We build test cells that pull, swing and twist the security tethers of shop displays, and we also sell cells for light handling.
We want our own six-axis industrial robot arm for them, on its own floor stand.

1. Volume: 1,000 a year.
2. Payload 5 kg, with its centre of mass up to 80 mm ahead of the tool face and 50 mm off the tool axis. Reach 940 mm from the first axis to the wrist centre.
3. Tool face to ISO 9409-1-31.5-4-M5. Supply a tool that holds a knotted 3 mm cord.
4. Speed at least 200°/s on axes 1 and 2, 300°/s on axes 3 and 4, and 500°/s on axes 5 and 6.
5. Travel at least ±150° on axis 1, ±160° on axis 4, ±100° on axis 5 and ±300° on axis 6.
6. Repeatability ±0.1 mm.
7. Arm no more than 60 kg; with stand and tool no more than 95 kg.
8. Shoulder pivot 700 to 900 mm above the floor. Feet within 500 x 650 mm, held by M12 anchors in concrete.
9. It plugs into our floor cabinet, which has six servo stages and a 24 V supply and runs on 230 V, 16 A. Motor ratings total 2,200 W at most.
10. When power fails, no axis may drop and no position may be lost.
11. Indoor use: wrist IP54, the rest IP40.
12. Running into the end of travel on axes 1 to 3 must not scrap a main part.
13. The wiring over shoulder and elbow must be renewable on site without opening a gearbox.
14. Works cost aim: €5,500 for arm, stand and tool, without cabinet.
15. The maker is a machine works. It has no foundry and can't heat-treat aluminium. Tooling for the whole product must stay under €80,000.

The designer's answer:

**What the load asks of each axis**

I start from the worst posture, which is the arm stretched out level. I split the reach into 60 mm from axis 1 to the shoulder, 430 mm of upper arm, and a forearm of 432 mm that lies 128 mm above the elbow axis. Stretched out, that gives 60 + 430 + √(432² + 128²) = 941 mm. The 128 mm offset makes room in the elbow for the forearm's roll drive.

The tool face is 125.5 mm from the wrist centre. I estimate the elbow at 6.5 kg, forearm at 4.5 kg, wrist at 2.8 kg and upper arm at 10 kg. The static torques are then:

- J5: 5 kg at 0.21 m plus the wrist's own weight, 10.4 + 1.4 = 11.8 N m.
- J4: the same 11.8 N m, when the wrist is bent square to the forearm.
- J6: 5 × 9.81 × 0.05 = 2.5 N m.
- J3: (5 × 0.656 + 2.8 × 0.50 + 4.5 × 0.33 + 6.5 × 0.12) × 9.81 = 68 N m.
- J2: 68 + 18.8 × 9.81 × 0.43 + 10 × 9.81 × 0.21 = 168 N m.

J1 carries no weight in torque, only inertia. That is about 16 kg m² at full stretch, so a peak of 400 N m gives 25 rad/s² and reaches 200°/s in about 0.14 s.

**Drives**

Repeatability of 0.1 mm at nearly a metre rules out plain gearboxes with backlash. I take cycloidal reducers for J1 to J3, where shocks are highest, and strain wave units for J4 to J6, where mass counts. Two 750 W motors, one of 400 W and three of 100 W use exactly the 2,200 W allowed.

| Axis | Ratio | Rated / peak, N m | Speed |
|---|---|---|---|
| J1 | 102.5 | 180 / 400 | 237°/s |
| J2 | 105 | 190 / 410 | 267°/s |
| J3 | 81 | 80 / 160 | 370°/s |
| J4 | 80 | 16 / 34 | 337°/s |
| J5 | 60 | 13 / 34 | 600°/s |
| J6 | 50 | 11 / 33 | 588°/s |

J5 at 600°/s turns its motor at 6,000 rpm, so that speed must be confirmed with the motor maker. Every motor has a spring-applied brake and a multi-turn absolute encoder. A 3.6 V cell on a small board in the base keeps the turn counts.

The reducers' own bearings carry the links; at J5 a ball bearing in the far cheek helps. Even if J1's whole 400 N m bends the shoulder sideways, that is half of J2's tilting rating of 800 N m. J3 sees about 170 N m of its 300. J4 sees 25 × (5 × 1.15 × 0.52 + 2.8 × 0.99 × 0.36 + 4.5 × 0.82 × 0.2) = 118 N m sideways and 44 N m from weight, about 125 together. I have no tilting rating for its unit, so the maker must confirm that load.

**Getting wires past five joints**

A motor in line under J1 would be simplest, but it blocks the centre. I hang it 56 mm off centre instead. Its 32-tooth pinion drives the 80-tooth gear of a hollow reducer, and the wires rise through a lined tube. Over 308 mm of free length they twist 170°, or 552° a metre. J4 is hollow too: its motor lies above the axis and drives through a belt, and the wires twist 180° over 368 mm.

At J2 and J3 I could also use hollow units, but they cost more and bury wiring that wears. In-line motors with a conduit outside the upper arm are cheaper, and the loom can be renewed through a hatch in the turret and the elbow's covers.

J5 can't have its motor in line: a 96 mm motor and a 26 mm reducer don't fit beside an 84 mm wrist in a forearm 124 mm wide. The motor lies across the forearm, about 130 mm behind the joint, and drives by belt. On the other side the lead for J6 winds off a drum from a rolling loop, so it bends but hardly twists.

**A one-sided upper arm**

A fork round shoulder and elbow would be stiffer, but it needs a second bearing at each end, bored in line. Since the reducers can take the tilt, I use a single beam 130 mm wide and 44 mm thick. Sixteen M6 on a 110 mm circle hold it at the shoulder: 16 × 7,500 N × 0.15 × 0.055 m = 990 N m of grip against a peak of 410. At the wrist, ten M4 on 25 mm grip 59 N m against 34.

**Castings for 1,000 arms**

Base, turret, upper arm, elbow housing, neck, forearm and wrist body are hollow or deeply pocketed. Milling them from solid wastes metal and machine hours. Seven die-casting tools would break the tooling limit. Sand castings in A356 need only patterns and core boxes. The foundry delivers them in T6, since we can't heat-treat aluminium. The process asks for walls of mostly 6 to 8 mm, 1.1° of draft and 2.5 mm of stock on machined faces.

Five covers are moulded in ABS, 2.5 mm thick, with steel sleeves under the screw heads. Brackets, lids and the connector box are laser-cut sheet, and adapters are turned.

**Ends of travel**

With cast stops on both sides, a crash could break a casting. I press five S355 pins into blind seats, one in the base and four in the upper arm, each in a polyurethane sleeve. The two at the shoulder take the most. With 166 N m of weight at the ends of travel, that is (410 + 166) N m / 0.104 m ≈ 5.5 kN each. At 24 mm above the root that is 5,500 × 24 / 398 mm³ = 332 MPa, just below yield. A full-speed crash is meant to bend the pin, which is then drawn by its M8 thread and renewed.

**Stand and tool**

The stand is 50 mm square tube under a 12 mm top plate 390 mm above the floor. The shoulder then sits at 390 + 425 = 815 mm. A 266 mm opening in the plate lets the J1 motor out from below. The tool is a 6 mm aluminium plate with two brass clamps and an acetal holder, whose 9 mm chamber takes the knot behind a 3.2 mm eye.

**Assembly and service**

The J1 reducer is bolted under the turret, then to the base. The J2 pack goes into the turret from the arm's side, followed by upper arm, elbow and neck. Forearm and wrist are built and tested on the bench and go on as one, with four M5 screwed from outside. Each joint has a pair of 5 mm slots that take one key at zero.

**Check against the brief**

- Volume: the processes suit 1,000 a year. Five of the six reducer types are built to order, so supply depends on that maker, who must still confirm the volume.
- Payload: static torque is covered by these mass estimates, but J5 has only 13 N m for 11.8, so its torque in a working cycle must be worked out before release. J4's tilting load is to be confirmed. Reach: met, 941 mm.
- Tool face and cord: met, with four M5 on 31.5 mm and a 3.2 mm eye for the 3 mm cord.
- Speed: the drive ratings cover it, but the motors must then turn at 3,400 to 5,000 rpm, above the 3,000 rpm at which they give their rated power. To be confirmed with the motor maker.
- Travel: met, with ±170°, ±180°, ±120° and ±360°.
- Repeatability: to be tested.
- Mass: met by estimate, 53 kg for the arm and 84 kg complete.
- Shoulder height and feet: met, 815 mm and 416 x 556 mm. The pull on the M12 anchors is still to be worked out.
- Supply: the motors' 2,200 W just meet the limit. The arm has two plugs, but its cables' cabinet ends are still open in the model: the buyer must name the cabinet's sockets and confirm 2.7 A at 24 V for the brakes.
- Power failure: the cell keeps the positions, as long as it is changed in time: at 0.6 mA, an AA cell of about 2.4 Ah lasts 4,000 h without power. The brake at J2 must hold 168 / 105 = 1.6 N m, to be confirmed with the motor maker. J4 and J5 are held only through their belts, so a torn belt would let the wrist swing down with its load. The manual has both belts checked every six months and renewed every two years, with the wrist propped, until worn belts from the first arms show how long they last. This stays open until the buyer says whether that will do or brakes must go behind the belts.
- IP54 and IP40: gaskets, O-rings and covers are provided; to be tested. The wrist's joints to nose cap, J5 stub and reducers have no seal in the model yet and need one first.
- End stops: to be tested. By this sum the pins stay only just below yield under J2's peak of 410 N m. At 12.6 A its motor could give 3 × 2.39 × 105 = 753 N m, so I set each servo stage to its axis's peak in the table: for J2 that is 410 / 105 = 3.9 N m at the motor, or about 6.9 A. In a crash the pin must go before the casting; whether seats, lugs and reducer bearings bear that load has yet to be calculated.
- Wiring over shoulder and elbow: met for renewal on site, but its bends miss the usual radius at both joints, as said below.
- Cost and tooling: not costed; both need quotes before release. Sand castings, in-line J2 and J3 drives and the outside loom serve them.

The wiring is the weakest area. By estimate the conduit flexes at about R59 over the shoulder, where R90 is usual. At the elbow it turns into its gland within 60 mm, so at about R60 at best. Both bends miss R90, and as the conduit carries the motors' live and earth wires, it must run in wider loops of at least R90 at both joints before release. Their route and length and the way the glands point are still to be worked out, so that they stay clear of the arm in all postures; the model below doesn't have them yet. The still encoder leads of J3 and J4 lie at R12 to R13, where R17.5 is usual. Several still runs go 155 to 235 mm between holds. These leads need wider bends, and these runs more ties, except the three left slack so that the connector box can be drawn off. At J1 and J4 the wires twist 552° and 489° a metre, where 180° to 360° is usual for robot cable, so both need more free length or cable rated for it. The J5 loop rolls at about R32, but only if its lead is cut to the right length, so I'll prove that length on the first arm.

design.py (build123d, millimetres) builds the pieces and their assembly, and ends with product, the parts list, where each made piece names the folder of its shop programs. Its other words: bodies: what moves as one, the first standing still; joins: how the copies of a body hold; joints: a tree, each at 0 in the pose drawn; flexible: thin and springy; couples: gears, screws, belts and cables; cables: drawn only; order: each copy with the way it comes from, and how far; show: about six seconds of the product at work; stands: false if it is held, hung or bolted down; mounted: what a wall, door or bench holds; set: formed after fitting; in_place: wound, tied or threaded where it sits; yearly: how many are made in a year; spec: the ratings, loads, sizes and flows of such a product; drives: what moves each axis; tools: tool points with their payload; unit: two parts of one bought reducer or screw; harnesses: wires and cables with their ends, holds and runs, cut to length; tolerances: datums, sizes and fits that matter, by piece. Part 1 of 4:

FILE: design.py
"""Six-axis industrial arm, 5 kg and 940 mm, on its welded stand.

Each link is drawn in its own frame: x forward, y toward the loom side and z up,
with the upper arm upright and the forearm level.
"""

import math
from collections import namedtuple
from functools import cache

from build123d import *


# ---------------------------------------------------------------- features

Holes = namedtuple("Holes", "face points d depth kind", defaults=["drill"])  # kind: drill, tap, ream, or a dowel's slot, which points at the face's origin
Bore = namedtuple("Bore", "face d depth lead", defaults=[0])  # lead: the chamfer at its mouth
Flat = namedtuple("Flat", "face w h r rise", defaults=[0, 9])  # a milled face; all up to rise above it is cut away
Notch = namedtuple("Notch", "face angle inner outer depth")  # a radial key slot; at zero a 5 mm key slides into the slots of both links

PITCH = {3: 0.5, 4: 0.7, 5: 0.8, 6: 1, 8: 1.25, 12: 1.75}
CLEAR = {3: 3.4, 4: 4.5, 5: 5.5, 6: 6.6, 8: 9, 12: 13.5}
HEAD = {3: (5.5, 2.5), 4: (7, 3), 5: (8.5, 4), 6: (10, 5), 8: (13, 6), 12: (18, 10)}  # ISO 4762: head, key
RUN_OUT = 2.5  # pitches of drilled hole under a thread
UP, DOWN = (Align.CENTER, Align.CENTER, Align.MIN), (Align.CENTER, Align.CENTER, Align.MAX)


def top(z, x=0, y=0):
    return Plane((x, y, z), (1, 0, 0), (0, 0, 1))


def under(z, x=0, y=0):
    return Plane((x, y, z), (1, 0, 0), (0, 0, -1))


def near(y, x=0, z=0):
    return Plane((x, y, z), (-1, 0, 0), (0, 1, 0))


def far(y, x=0, z=0):
    return Plane((x, y, z), (1, 0, 0), (0, -1, 0))


def front(x, y=0, z=0):
    return Plane((x, y, z), (0, 1, 0), (1, 0, 0))


def back(x, y=0, z=0):
    return Plane((x, y, z), (0, -1, 0), (-1, 0, 0))


def polar(r, angle, centre=(0, 0)):
    return centre[0] + r * math.cos(math.radians(angle)), centre[1] + r * math.sin(math.radians(angle))


def ring(pcd, count, start=0):
    return [polar(pcd / 2, start + 360 * k / count) for k in range(count)]


def corners(w, h, x=0, y=0):
    return [(x + a * w / 2, y + b * h / 2) for a, b in ((1, 1), (-1, 1), (-1, -1), (1, -1))]


def mirrored(points):
    """The same places, seen from the other side of a wall."""
    return [(-x, y) for x, y in points]


def radial(r, angle, z):
    return Plane((*polar(r, angle), z), (0, 0, 1), (*polar(1, angle), 0))


def tangent_angle(centre, r, point, side):
    """The angle round a circle at which a straight from the point touches it."""
    dx, dy = point[0] - centre[0], point[1] - centre[1]
    return math.degrees(math.atan2(dy, dx) + side * math.acos(r / math.hypot(dx, dy)))


# ---------------------------------------------------------------- axes

SHOULDER_X, SHOULDER_Z = 60, 425  # J1 to J2
ARM_L = 430  # J2 to J3
ELBOW_OFFSET = 128  # J3 to J4
FOREARM_L = 432  # along J4 to J5
POSE = {"J1": 0, "J2": 35, "J3": -3.5, "J4": 0, "J5": 49, "J6": 38}
TRAVEL = {"J1": (-170, 170), "J2": (-80, 98), "J3": (-95, 80), "J4": (-180, 180), "J5": (-120, 120), "J6": (-360, 360)}
DRAFT = 1.1  # of the sand castings
STOCK = 2.5  # on their machined faces
BLEND = 7  # where column and buttress rise from foot and disc
FIT = 0.04  # off every pilot and spigot
ZERO_KEY = 5  # the slots by which each axis is zeroed

# ---------------------------------------------------------------- bought drives

# The motors have the usual 40, 60 and 80 frames, and J4 has the catalogue's hollow unit 17, ordered with two dowel holes.
# The other reducers are built to the arm maker's order; their sizes follow from their loads and the bolt rings of the upper arm

Motor = namedtuple("Motor", "side pilot pilot_h pcd screw flange shaft shaft_l key stator brake encoder")
MOTOR_750 = Motor(80, 70, 3, 90, 6, 8, 19, 35, 6, 84, 32, 24)
MOTOR_400 = Motor(60, 50, 3, 70, 5, 9, 14, 30, 5, 66, 26, 20)
MOTOR_100 = Motor(40, 30, 2.5, 46, 3, 5, 8, 25, 3, 54, 24, 18)
SOCKET_H = 7  # a motor's power and encoder sockets stand side by side on its end cap
SOCKETS = {"Mini-Fit 2x3": (14.3, 10.1, 9.2), "Micro-Fit 2x3": (10.4, 7.4, 6.2), "JST PHD 2x4": (10.3, 5.5, 4.7)}  # mouth and depth

Cycloidal = namedtuple("Cycloidal", "body flange pcd screw back out out_pcd out_screw hub seal spigot rear_pcd adapter motor ports")
J2_UNIT = Cycloidal(128, 158, 144, 6, 46, 122, 110, 6, 30, 47, 74, 112, 10, MOTOR_750, 180)
J3_UNIT = Cycloidal(100, 121, 111, 4, 28, 96, 86, 5, 22, 35, 54, 88, 8, MOTOR_400, 90)
CASE_FLANGE, OUTPUT_Z, SPIGOT_H = 7, 18, 5
CASE_SCREWS, RING_SCREWS = 12, 16
SEAL_W, CORD, GROOVE_W, GROOVE_H = 7, 1.5, 2.2, 1.15  # lip seals; O-rings and their grooves
CARRIER_RING, TUBE_RING, BOLT_RING, PORT_RING = 155, 30, 10, 7

J1_CARRIER, J1_BODY, J1_FLANGE, J1_H = 162, 168, 196, 66
J1_FLANGE_T, J1_PILOT_H, J1_BORE = 12, 8, 27
J1_CASE_PCD = 182
J1_CASE_POINTS = ring(J1_CASE_PCD, CASE_SCREWS, 15)
J1_CARRIER_POINTS = ring(124, 12)[2:11]
MODULE, PINION_TEETH, GEAR_TEETH, BACKLASH = 1, 32, 80, 0.06
J1_MOTOR_X = MODULE * (PINION_TEETH + GEAR_TEETH) / 2
PINION_Z, PINION_L, PINION_HUB, GEAR_W = 4, 31.5, 29, 12
WASHER_D, WASHER_T = 26, 4

J4_FLANGE, J4_FLANGE_T, J4_BODY, J4_DEPTH, J4_OUT, J4_OUT_Z = 84, 7, 64, 28.5, 54, 20
J4_INPUT, J4_INPUT_Z, J4_BORE = 32, -35.5, 19
J4_CASE_POINTS, J4_OUT_POINTS, J4_INPUT_POINTS = ring(74, 12, 15), ring(40, 12), ring(25.5, 6)
J4_DOWEL_POINTS = [polar(23.5, 15), polar(23.5, 165)]  # not opposite each other, so the neck goes on one way only

FLAT_FLANGE, FLAT_FLANGE_T, FLAT_BODY, FLAT_OUT, FLAT_L, FLAT_SPIGOT = 76, 5, 60, 54, 26, 36  # J5 and J6 units
FLAT_CASE_POINTS, FLAT_REAR_POINTS = ring(69, 8, 22.5), ring(52, 4)
FLAT_INNER_POINTS, FLAT_OUTER_POINTS, FLAT_DOWEL_POINTS = ring(25, 10), ring(47, 6), ring(47, 1, 30)
FLAT_PILOT = 3.5

BELT_PITCH, BELT_W, BELT_LAND, BELT_BACK = 3, 6, 0.38, 0.8  # HTD 3M
PULLEY_TEETH, J4_TEETH, J5_TEETH, J4_BELT_TEETH, J5_BELT_TEETH = 25, 40, 30, 58, 114
PULLEY_HUB, PULLEY_L, PULLEY_MID, ROLL_PULLEY_W = 6.5, 15.5, 11, 8


def pitch_radius(teeth):
    return teeth * BELT_PITCH / 2 / math.pi


def belt_centres(teeth, driven):
    r1, r2 = pitch_radius(PULLEY_TEETH), pitch_radius(driven)
    free = teeth * BELT_PITCH - math.pi * (r1 + r2)
    return round((free + math.sqrt(free**2 - 8 * (r2 - r1) ** 2)) / 4, 2)


J4_CENTRES, J5_CENTRES = belt_centres(J4_BELT_TEETH, J4_TEETH), belt_centres(J5_BELT_TEETH, J5_TEETH)
BEARING_BORE, BEARING_OD, BEARING_W, BALL_D = 50, 65, 7, 4  # 6810 at J5
K6 = 0.01  # its inner ring is pressed on; the outer one floats in an H7 seat, as the reducer locates the wrist
DOWEL_GRIP = 0.02  # off the hole that holds an m6 dowel
DOWEL_L = {3: 8, 4: 10, 6: 12}  # ISO 2338; half of each is pressed in, and the other half clocks the next piece
SLOT_PLAY, SLOT_TRAVEL = 0.04, 1  # a pilot or a first dowel centres each link; the dowel that clocks it lies in a slot, so their distance may stray
WASHERS = {4: (9, 4.3, 0.8), 5: (10, 5.3, 1), 8: (16, 8.4, 1.6), 12: (24, 13, 2.5)}  # ISO 7089
LIMITERS, LIMITER_GRIP = {3: (4.5, 3.2), 4: (6, 4.3)}, 0.06  # steel sleeves, pressed into plastic pieces to bear their screws

# ---------------------------------------------------------------- stops and tie brackets

# A stop is a pin of tough steel, pressed to the floor of its seat, in a polyurethane sleeve. It bears the drive's peak torque
# and the arm's weight unharmed. In a crash it bends before lug or seat give way, and is then drawn by its thread and renewed.
STOP_SHANK, STOP_DEPTH, STOP_CONE, STOP_D, STOP_H, STOP_GRIP = 24, 28, 4, 16, 32, 0.04
BUFFER_D = 28
OVERRUN = 1.5  # the stops of J2 and J3 stand so many degrees past the travel

Bracket = namedtuple("Bracket", "t w foot leg screws")  # bent to a radius of t; the wires are tied to the back of its leg
TIE_BRACKET = Bracket(2, 22, 17, 30, [(-6, 10.5), (6, 10.5)])
BASE_BRACKET = Bracket(3, 30, 28, 156, [(-8, 20), (8, 20)])
TURRET_BRACKET = TIE_BRACKET._replace(leg=80)  # between these two the wires stand straight along J1
TIE_NECK, TIE_SLOT, TIE_BACK = 12, 5, 7  # the waist that the tie goes round, its length, and its distance from the tip


def bracket_taps(face, bracket=TIE_BRACKET, depth=10.5):
    return Holes(face, bracket.screws, 4, depth, "tap")


# ---------------------------------------------------------------- stand

STAND_W, STAND_H, TUBE, TUBE_WALL, TUBE_R = 400, 390, 50, 3, 5
TOP_W, TOP_T, LOW_RAIL_Z = 410, 12, 135
PAD_W, PAD_L, PAD_T, PAD_BACK, ANCHOR = 66, 136, 8, 33, (0, 82)
GUSSET_L, GUSSET_H, GUSSET_T = 38, 60, 6
LEG_L, RAIL_L = STAND_H - TOP_T - PAD_T, STAND_W - 2 * TUBE
SPARE_HOLES, SPARE_D = corners(370, 370) + corners(270, 370) + corners(370, 270), 11
PIN_SHANK, PIN_H = 6, 10  # two shouldered pins locate the arm's foot

# ---------------------------------------------------------------- base

FOOT_L, FOOT_W, FOOT_T, FOOT_X = 340, 276, 22, -35
BOLT_L, BOLT_W, DOWEL_X, DOWEL_Y = 280, 226, -120, 113
COLUMN_R, COLUMN_H, COLUMN_WALL = 127, 268, 7
NECK_X, NECK_W, NECK_H = -150, 162, 200
POST_X, POST_W, POST_H = -143, 44, 258  # carries the J1 stop
LIP_IN, LIP_OUT, LIP_H = 110, 115, 5  # on the rim; with the turret's groove it makes a labyrinth
DECK_LO, DECK_HI = 198, 212
BOX_FRONT, BOX_REAR, BOX_W, BOX_LO, BOX_HI, SHEET = -126, -200, 154, 34, 203, 1.5
BOX_H, BOX_Z = BOX_HI - BOX_LO, (BOX_HI + BOX_LO) / 2
BOX_FOAM_T, BOX_FOAM_SET = 5, 3.5
MOUTH = back(BOX_REAR + SHEET + BOX_FOAM_SET, 0, BOX_Z)  # the neck runs on inside the box and is sealed against its rear wall
MOUTH_W, MOUTH_H, MOUTH_WALL = BOX_W - 6, BOX_H - 6, 7
MOUTH_WINDOW = (MOUTH_W - 2 * MOUTH_WALL, MOUTH_H - 2 * MOUTH_WALL, 8)
BOTTOM_D, BOTTOM_T = 262, 2
BASE_SPOTS = Holes(top(FOOT_T), corners(BOLT_L, BOLT_W, FOOT_X), 26, 1.5)
BASE_BOLTS = Holes(top(FOOT_T - BASE_SPOTS.depth), BASE_SPOTS.points, CLEAR[12], FOOT_T - BASE_SPOTS.depth)
BASE_DOWELS = Holes(under(0), [(DOWEL_X, DOWEL_Y), (DOWEL_X, -DOWEL_Y)], 8, 12, "ream")
BOTTOM_RECESS = Bore(under(0), BOTTOM_D + 2, 7)
BOTTOM_TAPS = Holes(under(BOTTOM_RECESS.depth), ring(250, 6, 30), 4, 9, "tap")
DECK_SPOT = Bore(under(DECK_LO - 4), 144, 4)
J1_MOTOR_PAD = Flat(under(DECK_LO, J1_MOTOR_X), MOTOR_750.side + 3, MOTOR_750.side + 3, 6, 4)
CARRIER_SEAT = Bore(top(DECK_HI + 3), J1_CARRIER, 3, 0.5)
CARRIER_HOLES = Holes(top(DECK_HI), J1_CARRIER_POINTS, CLEAR[8], DECK_HI - DECK_LO)
BOLT_SEALS = Holes(top(DECK_HI), J1_CARRIER_POINTS, BOLT_RING + 2 * CORD, GROOVE_H)
CARRIER_DOWEL = Holes(top(DECK_HI), [(-73, 0)], 6, 7, "slot")
BASE_TIE = bracket_taps(Plane((-18, 0, DECK_LO), (0, -1, 0), (0, 0, -1)), BASE_BRACKET, 8.5)
WELL_DRAIN = Holes(radial(COLUMN_R - 3, -70, DECK_HI + 3.5), [(0, 0)], 6, 15)  # leads out of the column
PINION_BORE = Bore(top(DECK_HI, J1_MOTOR_X), 37, DECK_HI - DECK_LO)
J1_MOTOR_SEAT = Bore(under(DECK_LO, J1_MOTOR_X), MOTOR_750.pilot, MOTOR_750.pilot_h + GROOVE_H, 0.5)
J1_MOTOR_TAPS = Holes(J1_MOTOR_SEAT.face, ring(MOTOR_750.pcd, 4, 45), 6, 9.6, "tap")
# J1's grease goes in at a nipple on the column, rises through gears, cycloidal stage and bearings, and leaves at a plug in the turret
GREASE_ANGLE, GREASE_IN_R, GREASE_OUT_R, NIPPLE_R = -105, 40, 65, 124
GREASE_GALLERY = Holes(radial(NIPPLE_R, GREASE_ANGLE, (DECK_LO + DECK_HI) / 2), [(0, 0)], 7, NIPPLE_R - GREASE_IN_R + 4)
NIPPLE_THREAD = Holes(GREASE_GALLERY.face, [(0, 0)], 8, 8)  # M8 x 1
GREASE_RISER = Holes(top(DECK_HI), [polar(GREASE_IN_R, GREASE_ANGLE)], 5, 8)
TUBE_SEAL_SEAT = Bore(top(DECK_HI), 35, 7.5, 0.4)
TUBE_BORE = Bore(top(DECK_HI), J1_BORE, DECK_HI - DECK_LO)
J1_ZERO_ANGLE = -135
BASE_ZERO = Notch(top(COLUMN_H), J1_ZERO_ANGLE, LIP_OUT + 1, COLUMN_R + 4, 6)
POST_TOP = Bore(top(POST_H, POST_X), BUFFER_D + 4, 1)
POST_SEAT = Bore(top(POST_H - POST_TOP.depth, POST_X), STOP_SHANK, STOP_DEPTH, 0.5)
BOX_SCREW_X, BOX_SCREW_Z = -136, (55, 160)
BOX_SEATS = [Flat(side(s * (BOX_W / 2 - SHEET), BOX_FRONT - 20, 133), 42, 218, 10) for side, s in ((near, 1), (far, -1))]
BOX_TAPS = [Holes(side(s * (BOX_W / 2 - SHEET), BOX_SCREW_X), [(0, z) for z in BOX_SCREW_Z], 4, 11, "tap") for side, s in ((near, 1), (far, -1))]
EARTH_BAR_L, EARTH_BAR_W, EARTH_BAR_H, EARTH_WAYS, EARTH_PITCH = 88, 8, 10, 9, 7.5  # one screw terminal for each earth wire
RIB_SEAT = Flat(back(-140, -51, 111), 20, 130, 5.5, 4)  # a rib in the neck carries the bar and a tie bracket
EARTH_TAPS = Holes(back(RIB_SEAT.face.origin.X, RIB_SEAT.face.origin.Y, 126), ring(EARTH_BAR_L - 10, 2, 90), 4, 8, "tap")
INLET_TIE = bracket_taps(Plane((RIB_SEAT.face.origin.X, -41, 65), (0, 0, -1), (-1, 0, 0)), depth=8)
INLET_Y, INLET_Z, INLET_HOLES, INLET_WINDOW = 35, 138, (32, 83), (35, 65)  # heavy-duty housings, size 10B
INLET_H, HOOD_H, HOOD_GLAND = 24, 52, 38
BOARD_L, BOARD_W, BOARD_T, BOARD_Z, STANDOFF_L = 110, 42, 1.6, 69, 8
BOARD_POINTS, BOARD_PLUG, CELL_AT = corners(100, 32), (29, 7), (-36, -8)
CELL_RIVETS = [(CELL_AT[0] + x, CELL_AT[1] + y) for x, y in ((2.75, 6), (49.25, -6))]  # holder for an AA cell

# ---------------------------------------------------------------- turret

SIDE_Y, SEAT_Y, EDGE_R = 58, 60, 8  # cast sides and machined seats of turret and elbow housing
DISC_R, DISC_LO, DISC_RIM, DISC_HI = 124, 270, 291, 297
BARREL_R, BUTTRESS_R, TURRET_FRONT, HEEL, TURRET_WALL = 83, 114, 102, (-123, 328), 7
LUG_L, LUG_BLEND = 44, 9  # the stop lugs, from their tips to well inside the wall
J1_LUG_X, J1_LUG_Z, J1_LUG_H, J1_LUG_TIP, J1_LUG_FLANK, J1_LUG_BLEND = 152, 280.5, 18, 13, 11, 16
J2_LUG_R, J2_LUG_ANGLE, J2_LUG_TIP, J2_LUG_FLANK, J2_STOP_R = 117, -21, 23, 10, 114
J2_LUG_FAR, J2_LUG_NEAR, J2_LUG_PAD = 8, 47, 9  # it ends well short of the pin's root, and the barrel's wall is thicker behind it
J2_LUG_FACE = Plane((SHOULDER_X, J2_LUG_FAR, SHOULDER_Z), Vector(1, 0, 0).rotate(Axis.Y, -J2_LUG_ANGLE), (0, 1, 0))
BACK_SLOPE = tangent_angle((SHOULDER_X, SHOULDER_Z), BARREL_R, HEEL, -1)
TURRET_GLAND = near(SEAT_Y, -14, 332)
GLAND_D, GLAND_T, GLAND_EDGE = 56, 10, 5
LOOM_D, LOOM_ROOT, LOOM_PITCH = 25, 21.5, 4  # the corrugated conduit on the upper arm
# Two half shells close round each end of the conduit with their ribs in its grooves, and shut a slit grommet on the wires behind it.
# The hole in the casting keeps them closed, and the gland holds them in by their flange, whose noses keep them from turning
CLAW_D, CLAW_FLANGE, CLAW_FLANGE_T, CLAW_NOSE_R, CLAW_RIBS, CLAW_PLAY = 32, 36, 3, 22, 4, 0.2
CLAW_BORE, CLAW_LIP, CLAW_MOUTH = 19, 2, 2.5  # the lip behind the grommet, and the radius over which the conduit leaves
GATE_ROOM = 0.8  # in the gland, round the rim of the flange, where the claws are gated
GROMMET_D, GROMMET_BORE, GROMMET_T, LOOM_IN = 25.6, 10.5, 5, 9
GLAND_POINTS = ring(45, 3, 90)
J2_SEAT = Bore(near(SEAT_Y, SHOULDER_X, SHOULDER_Z), J2_UNIT.body, 22, 0.8)
J2_TAPS = Holes(J2_SEAT.face, ring(J2_UNIT.pcd, CASE_SCREWS, 15), J2_UNIT.screw, 15, "tap")
J2_DOWEL = Holes(J2_SEAT.face, ring(J2_UNIT.pcd, 1), 6, 7, "slot")
J1_SEAT = Bore(under(DISC_LO), J1_BODY, J1_PILOT_H + 0.2, 0.8)
J1_TAPS = Holes(J1_SEAT.face, J1_CASE_POINTS, 6, 15, "tap")
J1_DOWEL = Holes(J1_SEAT.face, ring(J1_CASE_PCD, 1), 6, 7, "slot")
LABYRINTH_W, LABYRINTH_H, LABYRINTH_R = 10, 4, LIP_OUT + 1
OUTLET_RING = Holes(under(DISC_LO + J1_SEAT.depth, 0, -GREASE_OUT_R), [(0, 0)], PORT_RING + 2 * CORD, GROOVE_H - 0.2)  # the grease outlet of J1
OUTLET_RISER = Holes(OUTLET_RING.face, [(0, 0)], 4, 6)
OUTLET_SPOT = Holes(far(-DISC_R, 0, 283), [(0, 0)], 11, 7)
OUTLET_TAP = Holes(OUTLET_SPOT.face.offset(-OUTLET_SPOT.depth), [(0, 0)], 6, 9, "tap")
OUTLET_WAY = Holes(OUTLET_TAP.face, [(0, 0)], 5, DISC_R - OUTLET_SPOT.depth - GREASE_OUT_R + 1)
TURRET_ZEROS = Notch(J1_SEAT.face, -J1_ZERO_ANGLE, LABYRINTH_R + 1.5, DISC_R + 6, 6), Notch(J2_SEAT.face, -90, 80, 108, 5)

Cover = namedtuple("Cover", "w h r depth edge screws screw ear round_end race", defaults=[0, False, 0])  # screws: x, y and the way their notch opens
COVER_WALL, COVER_RIB, COVER_SEAT, COVER_DRAFT = 2.5, 1.6, 3, 2
SHOULDER_COVER = Cover(134, 98, 12, 83, 6, [(x, s * 53, s * 90) for s in (1, -1) for x in (-40, 40)], 4, 6)
SHOULDER_FACE = far(-SEAT_Y, SHOULDER_X - 18, SHOULDER_Z)
SHOULDER_WINDOW, TURRET_THROAT = (SHOULDER_COVER.w - 10, SHOULDER_COVER.h - 8, 16), 80
SHOULDER_TAPS = Holes(SHOULDER_FACE, [s[:2] for s in SHOULDER_COVER.screws], 4, 9, "tap")
SHOULDER_TIE = bracket_taps(Plane((-8, -SEAT_Y, 400), (-1, 0, 0), (0, -1, 0)))
HATCH_FACE = far(-SEAT_Y, -7, 333)  # opposite the gland; it lays the loom's plugs and the upper tie of J1 open
HATCH_WINDOW, HATCH_LID, HATCH_T = (110, 46, 12), (140, 56, 8), 3
HATCH_PAD = Flat(Plane(HATCH_FACE * Pos(0, 4)), HATCH_LID[0] + 4, HATCH_LID[1] + 12, HATCH_LID[2] + 2)
HATCH_TAPS = Holes(HATCH_FACE, corners(126, 36), 4, 9, "tap")

# ---------------------------------------------------------------- upper arm

ARM_IN, ARM_OUT, ARM_W, ARM_LOW_R, ARM_TOP_R, ARM_EDGE = 62, 106, 130, 87, 68, 9
RING_Y, RING_T, ARM_PARTING = 85, 3, 84
RINGS = {"J2": (124, 66), "J3": (100, 50)}
CHANNEL = [(40, 17, 11), (215, 17, 11), (290, 22, 13), (400, 36, 17)]  # along the arm, half width, depth
ARM_POCKETS = [(38, 121, 32, 66), (0, 207, 108, 90), (0, 293, 108, 66)]  # middle, width and length
ARM_POCKET_DEPTH = 20
STRAP_Z, STRAP_L, STRAP_W, STRAP_T, STRAP_SCREWS, SADDLE_SCREWS = 214, 118, 15, 4, 102, 40
ARM_HUBS = {"J2": (0, J2_UNIT), "J3": (ARM_L, J3_UNIT)}
ARM_SKIRTS = [Bore(far(ARM_IN, 0, z), unit.flange + 4, 12, 0.5) for z, unit in ARM_HUBS.values()]
ARM_PILOTS = [Bore(far(ARM_IN + 12, 0, z), unit.out, 4, 0.5) for z, unit in ARM_HUBS.values()]
RING_SEATS = [Bore(near(ARM_OUT, 0, z), RINGS[j][0] + 4, ARM_OUT - RING_Y) for j, (z, unit) in ARM_HUBS.items()]
RING_HOLES = [Holes(near(RING_Y, 0, z), ring(unit.out_pcd, RING_SCREWS), CLEAR[unit.out_screw], RING_Y - SEAT_Y - OUTPUT_Z) for z, unit in ARM_HUBS.values()]
ARM_DOWELS = [Holes(far(SEAT_Y + OUTPUT_Z, 0, z), ring(unit.out_pcd, 1, 180 / RING_SCREWS), unit.screw, RING_Y - SEAT_Y - OUTPUT_Z, "ream") for z, unit in ARM_HUBS.values()]
# These two are pressed into the arm and slip into slots of the outputs, so that no press loads the reducers' bearings
ARM_DOWEL_SEATS = [holes._replace(d=holes.d - DOWEL_GRIP) for holes in ARM_DOWELS]
ARM_ZEROS = [Notch(skirt.face, angle, skirt.d / 2 - 3, skirt.d / 2 + 12, 8) for skirt, angle in zip(ARM_SKIRTS, (-90, 90))]
STRAP_TAPS = Holes(near(ARM_OUT, 0, STRAP_Z), ring(STRAP_SCREWS, 2), 5, 10, "tap")
SADDLE_RELIEF = Holes(STRAP_TAPS.face, ring(SADDLE_SCREWS, 2), CLEAR[5], 3.5)  # for the screws' tips

# ---------------------------------------------------------------- elbow housing

ELBOW_R, ELBOW_REAR, ELBOW_FRONT, ELBOW_TOP, ELBOW_WALL = 64, -56, 90, 195, 6
FRONT_KNEE, REAR_KNEE = (ELBOW_FRONT, 100), (ELBOW_REAR, 66)
FRONT_SLOPE, REAR_SLOPE = tangent_angle((0, 0), ELBOW_R, FRONT_KNEE, -1), tangent_angle((0, 0), ELBOW_R, REAR_KNEE, 1)
COLLAR_R, J4_X = 53, 102
ELBOW_PADS = Holes(top(ELBOW_TOP + 3, 35), [(0, 38), (0, -38)], 5, 6, "tap")  # for the user's cable clamps
ELBOW_GLAND = near(SEAT_Y, -3, 130)
J3_SEAT = Bore(near(SEAT_Y), J3_UNIT.body, 18, 0.8)
J3_TAPS = Holes(J3_SEAT.face, ring(J3_UNIT.pcd, CASE_SCREWS, 15), J3_UNIT.screw, 11, "tap")
J3_DOWEL = Holes(J3_SEAT.face, ring(J3_UNIT.pcd, 1), 4, 6, "slot")
J4_SEAT = Bore(front(J4_X, 0, ELBOW_OFFSET), J4_BODY, 22, 0.8)
J4_TAPS = Holes(J4_SEAT.face, J4_CASE_POINTS, 3, 10, "tap")
ELBOW_ZEROS = Notch(J3_SEAT.face, 90, 62.5, 90, 5), Notch(J4_SEAT.face, 0, COLLAR_R - 7, COLLAR_R + 6, 6)
REAR_FACE = back(ELBOW_REAR - 2, 0, 131)
REAR_COVER = Cover(112, 122, 10, 30, 7, [(x, y, math.degrees(math.atan2(math.copysign(1, y), math.copysign(1, x)))) for x, y in corners(98, 108)], 4)
REAR_TAPS = Holes(REAR_FACE, [s[:2] for s in REAR_COVER.screws], 4, 9, "tap")
REAR_WINDOW = (92, 113, 20)  # the J4 motor comes straight out through it
ELBOW_COVER = Cover(72, 100, 12, 32, 6, [(s * 40, y, 90 - s * 90) for s in (1, -1) for y in (-26, 30)], 4, 6)
ELBOW_FACE = far(-SEAT_Y, 0, 14)
ELBOW_WINDOW = (ELBOW_COVER.w - 5, ELBOW_COVER.h - 5, 9)
ELBOW_TAPS = Holes(ELBOW_FACE, [s[:2] for s in ELBOW_COVER.screws], 4, 8, "tap")
PLATE_W, PLATE_H, PLATE_T, EAR_H, EAR_Y = 70, 40, 5, 16, 18  # the ears lie beside the motor's sockets
PLATE_POINTS = [(-29, EAR_Y), (29, EAR_Y)]
BELT_SLACKEN, BELT_TIGHTEN = 5, 1.5  # the travel of a motor plate in its slots
J4_BELT_X = J4_X + J4_INPUT_Z - ROLL_PULLEY_W / 2
J4_MOTOR_FACE = Plane((J4_BELT_X - PULLEY_MID - PLATE_T - 1, 0, ELBOW_OFFSET + J4_CENTRES), (0, -1, 0), (1, 0, 0))
J4_PLATE_TAPS = Holes(J4_MOTOR_FACE.offset(PLATE_T).reverse(), [(x, -y) for x, y in PLATE_POINTS], 4, 9, "tap")
J4_PLATE_SEAT = Flat(back(J4_PLATE_TAPS.face.origin.X, 0, J4_MOTOR_FACE.origin.Z - EAR_Y), 86, 28, 10.5, 4)
TIE_SEAT = Flat(back(-24, 0, 101), 90, 28, 7, 4)
ELBOW_TIE, ROLL_TIE = (bracket_taps(Plane((TIE_SEAT.face.origin.X, y, z), across, (-1, 0, 0)), depth=7) for y, z, across in ((26, 100, (0, 0, 1)), (-33, 94.5, (0, -1, 0))))


def buffer_place(z, r, normal, x):
    """Where a buffer on the upper arm meets a slope that touches a circle of r round the hub at z."""
    nx, nz = polar(1, normal)
    return x, z + (r - 0.6 + BUFFER_D / 2 - nx * x) / nz  # the slope falls away by its draft


J2_FLANK_OFFSET = J2_LUG_R * math.sin(math.radians(J2_LUG_FLANK)) + J2_LUG_TIP / 2 * math.cos(math.radians(J2_LUG_FLANK))
J2_STOP_ANGLE = J2_LUG_ANGLE - J2_LUG_FLANK + math.degrees(math.asin((J2_FLANK_OFFSET + BUFFER_D / 2) / J2_STOP_R)) + TRAVEL["J2"][1] + OVERRUN
ARM_STOPS = [Bore(far(ARM_IN, round(x, 1), round(z, 1)), STOP_SHANK, STOP_DEPTH, 0.5) for x, z in (
    polar(J2_STOP_R, J2_STOP_ANGLE), buffer_place(0, BARREL_R, BACK_SLOPE + TRAVEL["J2"][0] - OVERRUN, -42),
    buffer_place(ARM_L, ELBOW_R, FRONT_SLOPE - TRAVEL["J3"][1] - OVERRUN, 44), buffer_place(ARM_L, ELBOW_R, REAR_SLOPE - TRAVEL["J3"][0] + OVERRUN, -44))]

# ---------------------------------------------------------------- forearm

COLLAR_X, COLLAR_END, NECK_R, BOX_X, FORK_X = J4_X + 1, 145, 44, 194, 342
FOREARM_Y, FOREARM_R, FORK_Y, CHEEK_Y, FOREARM_WALL = 62, 46, 45, 52, 7
GASKET_T, GASKET_SET = 1, 0.8  # nitrile, under the wrist lid
FOAM_T, FOAM_SET = 3, 2  # under the forearm covers, whose limiters stand out by that height
SIDE_COVER_L = FOREARM_L + FOREARM_R - BOX_X
SIDE_COVER_X = BOX_X + SIDE_COVER_L / 2
SIDE_SCREWS = [(-136, 40, 135), (-136, -40, -135), (12, 41.5, 90), (12, -41.5, -90), (138, 0, 0)]
SIDE_COVER = Cover(SIDE_COVER_L, 2 * FOREARM_R, 6, 15, 4, SIDE_SCREWS, 3, 0, True)
RACE_R = 35  # inside a rib of the cable cover, which guides the J6 lead past the screws
CABLE_COVER = Cover(SIDE_COVER_L - 7, 2 * FOREARM_R - 7, 12, 13.5, 10, SIDE_SCREWS, 3, 4, True, RACE_R)
SIDE_FACES = [Plane((SIDE_COVER_X, s * FOREARM_Y, 0), (1, 0, 0), (0, s, 0)) for s in (1, -1)]
SIDE_TAPS = [Holes(face, [s[:2] for s in SIDE_COVER.screws], 3, 7.5, "tap") for face in SIDE_FACES]
SIDE_BOSS_D, SIDE_BOSS_BLEND = 11, 3  # bosses round these threads carry the gasket past the screws
FOREARM_PAD = Holes(top(FOREARM_R + 4, 234), [(0, 0)], 5, 7, "tap")  # for the user's cable clamp
WEB_X, WEB_T, WEB_CAST = J4_X + J4_OUT_Z, 6, 8.5
COLLAR_BORES = [Bore(back(COLLAR_X), J4_FLANGE + 4, 11, 0.5), Bore(back(COLLAR_X + 11), J4_BODY + 4, 8), Bore(back(WEB_X), 30, WEB_CAST)]
WEB_SPOT = Bore(front(WEB_X + WEB_CAST), 52, WEB_CAST - WEB_T)
WEB_HOLES = Holes(back(WEB_X), J4_OUT_POINTS, CLEAR[3], WEB_T)
WEB_DOWELS = Holes(WEB_HOLES.face, J4_DOWEL_POINTS, 3, WEB_T, "ream")  # they centre the neck, as the reducer's output stands too little proud for a pilot
WEB_DOWEL_HOLE = WEB_DOWELS._replace(face=Plane(WEB_DOWELS.face * Pos(J4_DOWEL_POINTS[0])), points=[(0, 0)])
WEB_DOWEL_SLOT = WEB_DOWEL_HOLE._replace(points=[(-math.dist(*J4_DOWEL_POINTS), 0)], kind="slot")
NECK_ZERO = Notch(back(COLLAR_X), 180, COLLAR_R - 7, COLLAR_R + 6, 6)
# Forearm and wrist come off as one: the neck's flange lies sunk in the rear of the box, and is screwed from outside
JOINT_X, NECK_FLANGE, NECK_FLANGE_T, NECK_BORE, NECK_SPIGOT_H, BULKHEAD_X = 205, (104, 82, 7), 6, 56, 3, 219
NECK_POCKET = Flat(back(JOINT_X), NECK_FLANGE[0] + 3, NECK_FLANGE[1] + 2, 8.5, 14)
NECK_POCKET_CAST = NECK_POCKET.w - 2 * STOCK, NECK_POCKET.h - 2 * STOCK, NECK_POCKET.r - STOCK
NECK_SEAT = Bore(NECK_POCKET.face, 70, NECK_SPIGOT_H + GROOVE_H, 0.5)
NECK_TAPS = Holes(NECK_POCKET.face, corners(90, 68), 5, 10.5, "tap")
NECK_HOLES = Holes(front(JOINT_X), NECK_TAPS.points, CLEAR[5], NECK_FLANGE_T)
NECK_PIN = Holes(NECK_POCKET.face, [(44, 0)], 4 - DOWEL_GRIP, 5, "ream")
NECK_DOWEL = Holes(NECK_HOLES.face, mirrored(NECK_PIN.points), 4, NECK_FLANGE_T, "slot")
J5_SEAT = Bore(near(FOREARM_Y, FOREARM_L), FLAT_FLANGE + 1, FOREARM_Y - CHEEK_Y)
J5_BORE = Bore(near(CHEEK_Y, FOREARM_L), FLAT_BODY, 8, 0.5)
J5_TAPS = Holes(J5_BORE.face, FLAT_CASE_POINTS, 3, 8, "tap")
J5_MOTOR_FACE = Plane((FOREARM_L - J5_CENTRES, 46, 0), (0, 0, 1), (0, 1, 0))
J5_PLATE_SEAT = Flat(near(J5_MOTOR_FACE.origin.Y, J5_MOTOR_FACE.origin.X + 3), 54, 74, 6, 4)
J5_PLATE_TAPS = Holes(J5_MOTOR_FACE, PLATE_POINTS, 4, 9, "tap")
FOREARM_TIE = bracket_taps(Plane((JOINT_X + NECK_SEAT.depth, -14, 0), (0, 0, 1), (-1, 0, 0)))
BULKHEAD_HOLE = back(BULKHEAD_X + 1, -19), 20, 30, 4  # for the wires
J5_ZERO_X = -35
FORK_ZERO = Notch(top(FOREARM_R, FOREARM_L + J5_ZERO_X, -CHEEK_Y), 90, 0.5, 12, 15)
BEARING_SPOT = Bore(far(-FOREARM_Y, FOREARM_L), BEARING_OD + 4, FOREARM_Y - CHEEK_Y)
BEARING_SEAT = Bore(far(-CHEEK_Y, FOREARM_L), BEARING_OD, 8, 0.5)
# The J6 lead crosses J5 without twist: a drum on the wrist's stub winds it off a loop that rolls between a glide plate and the cable cover
LEAD_D, DRUM_R, LOOP_TIE_X, LOOP_TIE_Z = 6, 26.5, 64, -30.5
LOOP_R = RACE_R - LEAD_D / 2
GLIDE_FACE = far(-FOREARM_Y, FOREARM_L - LOOP_TIE_X)
GLIDE_L, GLIDE_W, GLIDE_T, GLIDE_NOSE, GLIDE_RETURN = 106, 68, 3, 7, 7  # the lead returns under the plate
GLIDE_TAPS = Holes(GLIDE_FACE, [(-14, -8), (0, -8)], 4, 9, "tap")
GLIDE_RIB = GLIDE_FACE.offset(STOCK) * Pos(-16, -8), 46, 14, 4

# ---------------------------------------------------------------- wrist and tool

WRIST_REAR, WRIST_BOX, WRIST_Y, WRIST_Z, NOSE_R, NOSE_X, CAP_X = -57, 38, 42, 38, 43, 104, 114
LID_T, WRIST_ROOM = 4, (66, 62, 10)
J5_OUT_Y = CHEEK_Y + FLAT_FLANGE_T - FLAT_L
J6_X = 86
WRIST_RECESS = Bore(near(WRIST_Y), FLAT_BODY + 3, WRIST_Y - J5_OUT_Y - FLAT_PILOT)
WRIST_PILOT = Bore(near(J5_OUT_Y + FLAT_PILOT), FLAT_OUT, FLAT_PILOT, 0.4)
WRIST_WEB = 6
WRIST_HOLES = Holes(near(J5_OUT_Y), FLAT_INNER_POINTS, CLEAR[4], WRIST_WEB)
WRIST_DOWEL = Holes(WRIST_HOLES.face, mirrored(FLAT_DOWEL_POINTS), 3, 4.5, "slot")
STUB_SEAT = Bore(far(-WRIST_Y), BEARING_BORE, 2.5, 0.4)
STUB_TAPS = Holes(STUB_SEAT.face.offset(-STUB_SEAT.depth), ring(41, 4, 15), 3, 6.5, "tap")
WRIST_ACCESS = Bore(far(-WRIST_Y), 33.5, WRIST_Y + J5_OUT_Y - WRIST_WEB)
NOSE_SEAT = Bore(front(NOSE_X), FLAT_FLANGE, NOSE_X - J6_X, 0.5)
NOSE_BORE = Bore(front(J6_X), FLAT_BODY + 1, 16)
NOSE_TAPS = Holes(NOSE_BORE.face, FLAT_CASE_POINTS, 3, 7, "tap")
WRIST_TIE_SEAT = Flat(back(WRIST_REAR + 7, -18, 20), 28, 20, 5.5, 8)
WRIST_TIE = bracket_taps(back(WRIST_TIE_SEAT.face.origin.X, -20, 11))
WRIST_ZERO = Notch(far(-WRIST_Y, J5_ZERO_X), 90, WRIST_Z - 9, WRIST_Z + 6, 6)
LID_TAPS = Holes(back(WRIST_REAR), corners(69, 61), 3, 8.5, "tap")
FLANGE_T, FLANGE_BASE, FLANGE_RIM, FLANGE_RECESS, FLANGE_SPIGOT = 13.5, 4, 40, 20, 16  # ISO 9409-1-31.5-4-M5
FLANGE_TAPS = Holes(top(FLANGE_T), ring(31.5, 4, 45), 5, 8, "tap")
FLANGE_DOWEL = Holes(top(FLANGE_T), ring(31.5, 1), 5, 6, "ream")
TOOL_L, TOOL_W, TOOL_T, TOOL_AT = 168, 70, 6, (13, -16)
HOLDER_AT, HOLDER_D, HOLDER_H = (28, -46), 48, 50
JAW_L, JAW_W, JAW_T, JAW_SCREWS = 40, 14, 8, 24
JAWS_AT = [(TOOL_AT[0] + 6, TOOL_AT[1] + s * (TOOL_L - JAW_W - 2) / 2) for s in (1, -1)]

# ---------------------------------------------------------------- feature helpers


def dowel_slot(holes):
    (x, y), = holes.points
    with BuildSketch(holes.face) as sketch:
        with Locations((x, y)):
            SlotCenterToCenter(SLOT_TRAVEL, holes.d + SLOT_PLAY, math.degrees(math.atan2(y, x)))
    return sketch.sketch


def drill(*patterns):
    for holes in patterns:
        if holes.kind == "slot":
            extrude(dowel_slot(holes), -holes.depth, dir=holes.face.z_dir, mode=Mode.SUBTRACT)
            continue
        with Locations(holes.face), Locations(*holes.points):
            Cylinder(holes.d / 2, holes.depth, align=DOWN, mode=Mode.SUBTRACT)
            if holes.kind == "tap":
                Cylinder((holes.d - PITCH[holes.d]) / 2, holes.depth + RUN_OUT * PITCH[holes.d], align=DOWN, mode=Mode.SUBTRACT)
            if holes.kind == "ream":
                Cylinder(holes.d / 2 - 0.1, holes.depth + 1, align=DOWN, mode=Mode.SUBTRACT)


def bore(*seats):
    for seat in seats:
        with Locations(seat.face):
            Cylinder(seat.d / 2, seat.depth, align=DOWN, mode=Mode.SUBTRACT)
            if seat.lead:
                Cone(seat.d / 2, seat.d / 2 + seat.lead, seat.lead, align=DOWN, mode=Mode.SUBTRACT)


def mill(*flats):
    for flat in flats:
        extrude(panel(flat.face, flat.w, flat.h, flat.r), flat.rise, mode=Mode.SUBTRACT)


def panel(face, w, h, r=0):
    with BuildSketch(face) as sketch:
        RectangleRounded(w, h, r) if r else Rectangle(w, h)
    return sketch.sketch


def disc(face, d):
    with BuildSketch(face) as sketch:
        Circle(d / 2)
    return sketch.sketch


def outline(points, face=Plane.XZ):
    """A polygon; a third number rounds that corner."""
    with BuildSketch(face) as sketch:
        with BuildLine():
            Polyline(*[p[:2] for p in points], close=True)
        make_face()
        for x, y, r in [p for p in points if len(p) == 3]:
            fillet(sketch.vertices().sort_by_distance((x, y))[0], r)
    return sketch.sketch


def drafted(sketch, half, edge=0, parting=Plane.XZ):
    """A body drawn to both sides of its parting, with draft and rounded edges."""
    with BuildPart() as body:
        extrude(sketch, half, taper=DRAFT)
        if edge:
            fillet(max(body.faces(), key=lambda f: abs(parting.to_local_coords(f.center()).Z)).edges(), edge)
        mirror(about=parting)
    return body.part


def notch(*notches):
    for slot in notches:
        with BuildSketch(slot.face) as sketch:
            with PolarLocations((slot.inner + slot.outer) / 2, 1, slot.angle):
                SlotOverall(slot.outer - slot.inner, ZERO_KEY)
        extrude(sketch.sketch, -slot.depth, dir=slot.face.z_dir, mode=Mode.SUBTRACT)


def gland_seat(face):
    """The seat of the claws, and the gland's screws."""
    return Bore(face, CLAW_D, 10, 0.5), Holes(face, GLAND_POINTS, 4, 9, "tap")


# ---------------------------------------------------------------- castings: skin, cored room, machining


@cache
def base_skin():
    with BuildPart() as skin:
        extrude(disc(top(FOOT_T), 2 * COLUMN_R), COLUMN_H + LIP_H + STOCK - FOOT_T, taper=DRAFT)
        extrude(panel(top(FOOT_T, NECK_X + 50), 100, NECK_W, 8), NECK_H - FOOT_T, taper=DRAFT)
        fillet(skin.edges(Select.NEW).filter_by(lambda edge: edge.length > 150 and edge.center().Z < NECK_H - 10), BLEND + 3)
        extrude(panel(top(NECK_H, POST_X + 7), POST_W + 16, POST_W + 2, 14), POST_H - NECK_H, taper=DRAFT)
        with BuildPart() as foot:
            extrude(panel(top(-STOCK, FOOT_X), FOOT_L, FOOT_W, 20), FOOT_T + STOCK, taper=2)
            fillet(foot.edges().group_by(Axis.Z)[-1], 3)
        ledge = skin.faces().filter_by(Plane.XY).filter_by_position(Axis.Z, FOOT_T - 0.1, FOOT_T + 0.1)[0]
        fillet(ledge.inner_wires()[0].edges(), BLEND)
        mill(*BOX_SEATS)
        extrude(panel(MOUTH.offset(STOCK), MOUTH_W, MOUTH_H, 3), MOUTH.origin.X - STOCK - NECK_X - 14)
    return skin.part


@cache
def base_room():
    low, high = (COLUMN_R - COLUMN_WALL - z * math.tan(math.radians(DRAFT)) for z in (0, DECK_LO))
    with BuildPart() as room:
        # under the deck, whose middle is a pad for the motor and the bolt heads
        revolve(outline([(0, -10), (low, -10), (low, FOOT_T), (high, DECK_LO + 5, 5), (104, DECK_LO + 5, 4), (100, DECK_LO - STOCK, 3), (0, DECK_LO - STOCK)]))
        extrude(panel(GREASE_GALLERY.face, 2 * STOCK + DECK_HI - DECK_LO - 1, 16, 4), -30, mode=Mode.SUBTRACT)  # rib round the grease gallery
        # over the deck, round the reducer
        revolve(outline([(0, DECK_HI + 3), (86, DECK_HI + 3), (88, DECK_HI + 1), (high, DECK_HI + 1, 5), (high - 1, COLUMN_H - 20, 8), (LIP_IN, COLUMN_H - 10, 8),
                         (LIP_IN, COLUMN_H + 10), (0, COLUMN_H + 10)]))
        with BuildPart():
            extrude(panel(MOUTH.offset(10), *MOUTH_WINDOW), -140)
            extrude(panel(front(RIB_SEAT.face.origin.X - STOCK, -61, RIB_SEAT.face.origin.Z), 32, RIB_SEAT.h - 8, 4), 14, mode=Mode.SUBTRACT)
    return room.part


def make_base():
    with BuildPart() as base:
        add(base_skin())
        add(base_room(), mode=Mode.SUBTRACT)
        mill(Flat(under(0, FOOT_X), 400, 400), Flat(top(COLUMN_H + LIP_H), 400, 400), J1_MOTOR_PAD, Flat(MOUTH, BOX_W, BOX_H, 0, STOCK), RIB_SEAT)
        extrude(disc(top(COLUMN_H), 2 * COLUMN_R) - disc(top(COLUMN_H), 2 * LIP_OUT), LIP_H, mode=Mode.SUBTRACT)
        bore(DECK_SPOT, BOTTOM_RECESS, CARRIER_SEAT, PINION_BORE, J1_MOTOR_SEAT, TUBE_SEAL_SEAT, TUBE_BORE, POST_TOP, POST_SEAT)
        drill(BASE_SPOTS, BASE_BOLTS, BASE_DOWELS, BOTTOM_TAPS, CARRIER_HOLES, CARRIER_DOWEL, BOLT_SEALS, BASE_TIE, INLET_TIE, EARTH_TAPS, WELL_DRAIN, J1_MOTOR_TAPS,
              GREASE_GALLERY, NIPPLE_THREAD, GREASE_RISER, *BOX_TAPS)
        notch(BASE_ZERO)
    return base.part


def turret_outline(wall=0):
    centre, r, floor = (SHOULDER_X, SHOULDER_Z), BARREL_R - wall, DISC_LO + 3 + 2 * wall
    heel, chest = (HEEL[0] + wall, HEEL[1] - wall / 3), TURRET_FRONT - wall
    chin, nape = (chest, SHOULDER_Z - math.sqrt(r**2 - (chest - SHOULDER_X) ** 2)), polar(r, tangent_angle(centre, r, heel, -1), centre)
    with BuildSketch(Plane.XZ) as sketch:
        with BuildLine():
            Polyline(nape, heel, (heel[0], floor), (chest, floor), chin)
            ThreePointArc(chin, polar(r, 45, centre), nape)
        make_face()
        fillet(sketch.vertices().sort_by_distance(chin)[0], 25 + wall)
    return sketch.sketch


def lug_outline(face, tip_r, tip, flank):
    root = tip / 2 + LUG_L * math.tan(math.radians(flank))
    return outline([(tip_r - LUG_L, -root), (tip_r, -tip / 2, 5), (tip_r, tip / 2, 5), (tip_r - LUG_L, root)], face)

@cache
def turret_skin():
    with BuildPart() as skin:
        add(drafted(turret_outline(), SIDE_Y, 12))
        with BuildSketch(top(DISC_LO)):  # the buttress follows the disc
            with Locations((-100, 0)):
                Rectangle(100, 140)
            Circle(BUTTRESS_R, mode=Mode.SUBTRACT)
        extrude(amount=150, mode=Mode.SUBTRACT)
        revolve(outline([(0, DISC_LO), (DISC_R, DISC_LO), (DISC_R, DISC_RIM, 2), (0, DISC_HI)]))
        fillet(skin.edges(Select.NEW), BLEND)
        for face, d in ((far(0, SHOULDER_X, SHOULDER_Z), J2_UNIT.flange), (far(0, TURRET_GLAND.origin.X, TURRET_GLAND.origin.Z), GLAND_D + 4)):
            extrude(disc(face.reverse(), d), SEAT_Y + STOCK, taper=DRAFT)
        extrude(panel(SHOULDER_FACE.offset(-SEAT_Y), SHOULDER_COVER.w + 4, SHOULDER_COVER.h + 25, 27), SEAT_Y + STOCK, taper=DRAFT)
        extrude(panel(HATCH_PAD.face.offset(-8), HATCH_PAD.w, HATCH_PAD.h, HATCH_PAD.r), 8 + STOCK, taper=DRAFT)
        with BuildSketch(mode=Mode.PRIVATE) as plan:
            add(lug_outline(top(0), J1_LUG_X, J1_LUG_TIP, J1_LUG_FLANK))
            Circle(DISC_R - 0.5)
            fillet(plan.vertices().group_by(Axis.X)[-3], J1_LUG_BLEND)
        add(drafted(panel(far(0, J1_LUG_X - LUG_L / 2, J1_LUG_Z), LUG_L + 2, J1_LUG_H, 5), LUG_L) & extrude(top(J1_LUG_Z) * plan.sketch, J1_LUG_H, both=True, mode=Mode.PRIVATE))
        with BuildPart():
            lug = extrude(lug_outline(J2_LUG_FACE, J2_LUG_R, J2_LUG_TIP, J2_LUG_FLANK), J2_LUG_NEAR - J2_LUG_FAR, taper=DRAFT)
            fillet(lug.faces().filter_by(Plane.XZ).edges(), 3)
        fillet(skin.edges(Select.NEW), LUG_BLEND)
    return skin.part


def shoulder_window(z):
    """The opening under the J2 motor's cover, with a land for the tie bracket."""
    with BuildSketch(SHOULDER_FACE.offset(z)) as sketch:
        RectangleRounded(*SHOULDER_WINDOW)
        with Locations((-SHOULDER_WINDOW[0] / 2, -SHOULDER_WINDOW[1] / 2)):
            RectangleRounded(2 * TIE_BRACKET.w + 2, 2 * TIE_BRACKET.foot + 2, 4, mode=Mode.SUBTRACT)
    return sketch.sketch


@cache
def turret_room():
    with BuildPart() as room:
        extrude(turret_outline(TURRET_WALL + 1), SIDE_Y - TURRET_WALL, both=True)
        fillet(room.edges().filter_by(Axis.Y, reverse=True), 5)
        extrude(disc(top(DISC_LO), 2 * (BUTTRESS_R - TURRET_WALL - 1)) + panel(top(DISC_LO, 100), 200, 140), 300, mode=Mode.INTERSECT)
        extrude(disc(J2_SEAT.face, J2_UNIT.flange), -J2_SEAT.depth + 1, mode=Mode.SUBTRACT)
        extrude(panel(J2_LUG_FACE.offset(-J2_LUG_FAR) * Pos(BARREL_R, 0), 2 * (TURRET_WALL + J2_LUG_PAD), BARREL_R), SIDE_Y, mode=Mode.SUBTRACT)
        extrude(disc(J2_SEAT.face.offset(10), J2_SEAT.d - 2 * STOCK), -40)
        extrude(shoulder_window(10), -30)
        extrude(panel(HATCH_FACE.offset(10), *HATCH_WINDOW), -30)
        extrude(disc(top(DISC_LO - 12), TURRET_THROAT), 40)
    return room.part


def make_turret():
    gland, taps = gland_seat(TURRET_GLAND)
    with BuildPart() as turret:
        add(turret_skin())
        add(turret_room(), mode=Mode.SUBTRACT)
        mill(Flat(near(SEAT_Y, 40, 420), 240, 238, 0, 4), Flat(SHOULDER_FACE, 160, 160), HATCH_PAD)
        bore(J1_SEAT, J2_SEAT, gland)
        extrude(disc(top(DISC_LO), 2 * LABYRINTH_R) - disc(top(DISC_LO), 2 * (LABYRINTH_R - LABYRINTH_W)), LABYRINTH_H, mode=Mode.SUBTRACT)
        drill(J1_TAPS, J1_DOWEL, J2_TAPS, J2_DOWEL, SHOULDER_TAPS, SHOULDER_TIE, HATCH_TAPS, OUTLET_RING, OUTLET_RISER, OUTLET_SPOT, OUTLET_TAP, OUTLET_WAY, taps)
        notch(*TURRET_ZEROS)
    return turret.part


@cache
def upper_arm_skin():
    with BuildPart() as skin:
        with BuildSketch(mode=Mode.PRIVATE) as plan:
            Circle(ARM_LOW_R)
            with Locations((0, ARM_L)):
                Circle(ARM_TOP_R)
            Rectangle(ARM_W, ARM_L, align=(Align.CENTER, Align.MIN))
            fillet(plan.vertices().filter_by(lambda v: abs(abs(v.X) - ARM_W / 2) < 0.01), 45)
        for parting, depth in ((far(ARM_PARTING), ARM_PARTING - ARM_IN + STOCK), (near(ARM_PARTING), ARM_OUT - ARM_PARTING)):
            add(parting * extrude(plan.sketch, depth, taper=DRAFT, mode=Mode.PRIVATE))
        fillet(skin.faces().sort_by(Axis.Y)[-1].edges(), ARM_EDGE)
        for z, half, depth in CHANNEL:
            with BuildSketch(top(z, 0, ARM_OUT + 4)):
                Ellipse(half + 1, depth + 4)
        loft(ruled=True, mode=Mode.SUBTRACT)
        for seat in RING_SEATS:
            with Locations(seat.face):
                Cone(seat.d / 2 - STOCK, seat.d / 2 + 4, seat.depth - STOCK, align=DOWN, mode=Mode.SUBTRACT)
        for skirt in ARM_SKIRTS:
            extrude(disc(skirt.face.offset(STOCK).reverse(), skirt.d - 2 * STOCK), skirt.depth, taper=5, mode=Mode.SUBTRACT)
        for x, z, w, h in ARM_POCKETS:
            extrude(panel(near(ARM_IN - STOCK, x, z), w, h, 10), ARM_POCKET_DEPTH + STOCK, taper=3, mode=Mode.SUBTRACT)
        for floor, r in ((ARM_IN + ARM_POCKET_DEPTH, 5), (ARM_PILOTS[0].face.origin.Y - STOCK, 3)):
            fillet(skin.edges().filter_by_position(Axis.Y, floor - 0.01, floor + 0.01), r)
    return skin.part


def make_upper_arm():
    with BuildPart() as arm:
        add(upper_arm_skin())
        mill(Flat(far(ARM_IN, 0, ARM_L / 2), 200, 640))
        bore(*ARM_SKIRTS, *ARM_PILOTS, *RING_SEATS, *ARM_STOPS)
        drill(*RING_HOLES, *ARM_DOWEL_SEATS, STRAP_TAPS, SADDLE_RELIEF)
        notch(*ARM_ZEROS)
    return arm.part


def elbow_outline(wall=0):
    with BuildSketch(Plane.XZ) as sketch:
        with BuildLine():
            Polyline(polar(ELBOW_R, FRONT_SLOPE), FRONT_KNEE, (ELBOW_FRONT, ELBOW_TOP), (ELBOW_REAR, ELBOW_TOP), REAR_KNEE, polar(ELBOW_R, REAR_SLOPE))
            ThreePointArc(polar(ELBOW_R, REAR_SLOPE), (0, -ELBOW_R), polar(ELBOW_R, FRONT_SLOPE))
        make_face()
        fillet(sketch.vertices().filter_by_position(Axis.Y, REAR_KNEE[1] - 1, FRONT_KNEE[1] + 1), 40)
        fillet(sketch.vertices().group_by(Axis.Y)[-1], 11)
        if wall:
            offset(amount=-wall)
    return sketch.sketch


@cache
def elbow_skin():
    with BuildPart() as skin:
        add(drafted(elbow_outline(), SIDE_Y, EDGE_R))
        add(drafted(panel(far(0, ELBOW_REAR + 4, REAR_FACE.origin.Z), 20, REAR_COVER.h + 5), SIDE_Y - 1) & extrude(panel(REAR_FACE, REAR_COVER.w + 3, REAR_COVER.h + 6, 11), 30, both=True, mode=Mode.PRIVATE))
        extrude(disc(front(ELBOW_FRONT - 16, 0, ELBOW_OFFSET), 2 * COLLAR_R), J4_X - ELBOW_FRONT + 16)
        extrude(disc(near(40), 2 * ELBOW_R - 4), SEAT_Y + STOCK - 40, taper=DRAFT)
        extrude(disc(ELBOW_GLAND.offset(-6), GLAND_D + 2), 6 + STOCK, taper=DRAFT)
        extrude(panel(ELBOW_FACE.offset(-8), ELBOW_COVER.w + 22, ELBOW_COVER.h + 2, 20), 8 + STOCK, taper=DRAFT)
        with Locations(ELBOW_PADS.face), Locations(*ELBOW_PADS.points):
            Cone(11, 7, 6, align=DOWN)
    return skin.part


@cache
def elbow_room():
    with BuildPart() as room:
        extrude(elbow_outline(ELBOW_WALL), SIDE_Y - ELBOW_WALL, both=True)
        fillet(room.edges().filter_by(Axis.Y, reverse=True), 4)
        extrude(disc(J3_SEAT.face, 2 * ELBOW_R - 2), -J3_SEAT.depth + 1, mode=Mode.SUBTRACT)
        extrude(disc(J3_SEAT.face.offset(10), J3_SEAT.d - 2 * STOCK), -40)
        extrude(panel(ELBOW_FACE.offset(10), *ELBOW_WINDOW), -30)
        with Locations(REAR_FACE), Locations(*REAR_TAPS.points):
            Cylinder(8, 18, align=DOWN, mode=Mode.SUBTRACT)
        with Locations(ELBOW_PADS.face), Locations(*ELBOW_PADS.points):
            Cylinder(8, 14, align=DOWN, mode=Mode.SUBTRACT)
        extrude(panel(REAR_FACE.offset(12), *REAR_WINDOW), -24)
        for s in (1, -1):  # lugs for the J4 motor plate and for the tie brackets
            extrude(panel(front(J4_PLATE_SEAT.face.origin.X - STOCK, s * 43.5, J4_PLATE_SEAT.face.origin.Z), 40, 16, 5), 17, mode=Mode.SUBTRACT)
        for y in (ELBOW_TIE.face.origin.Y + 24.5, ROLL_TIE.face.origin.Y - 9):
            extrude(panel(front(TIE_SEAT.face.origin.X - STOCK, y, TIE_SEAT.face.origin.Z), 40, 24, 4), ELBOW_TIE.depth + STOCK, mode=Mode.SUBTRACT)
    return room.part


def make_elbow_housing():
    gland, taps = gland_seat(ELBOW_GLAND)
    with BuildPart() as housing:
        add(elbow_skin())
        add(elbow_room(), mode=Mode.SUBTRACT)
        mill(Flat(near(SEAT_Y, 0, 60), 200, 300), Flat(ELBOW_FACE, 120, 120), Flat(REAR_FACE, 130, 132), J4_PLATE_SEAT, TIE_SEAT)
        bore(J3_SEAT, J4_SEAT, gland)
        drill(J3_TAPS, J3_DOWEL, J4_TAPS, REAR_TAPS, ELBOW_TAPS, J4_PLATE_TAPS, ELBOW_TIE, ROLL_TIE, ELBOW_PADS, taps)
        notch(*ELBOW_ZEROS)
    return housing.part


@cache
def neck_skin():
    with BuildPart() as skin:
        revolve(outline([(COLLAR_X, 0), (COLLAR_X, COLLAR_R), (COLLAR_END, COLLAR_R, 8), (COLLAR_END + 10, NECK_R, 8), (BOX_X - 2, NECK_R), (BOX_X - 1.5, NECK_R - 4),
                         (JOINT_X, NECK_R - 4), (JOINT_X, 0)], Plane.XY), Axis.X)
        extrude(panel(NECK_HOLES.face, *NECK_FLANGE), -NECK_FLANGE_T)
    return skin.part
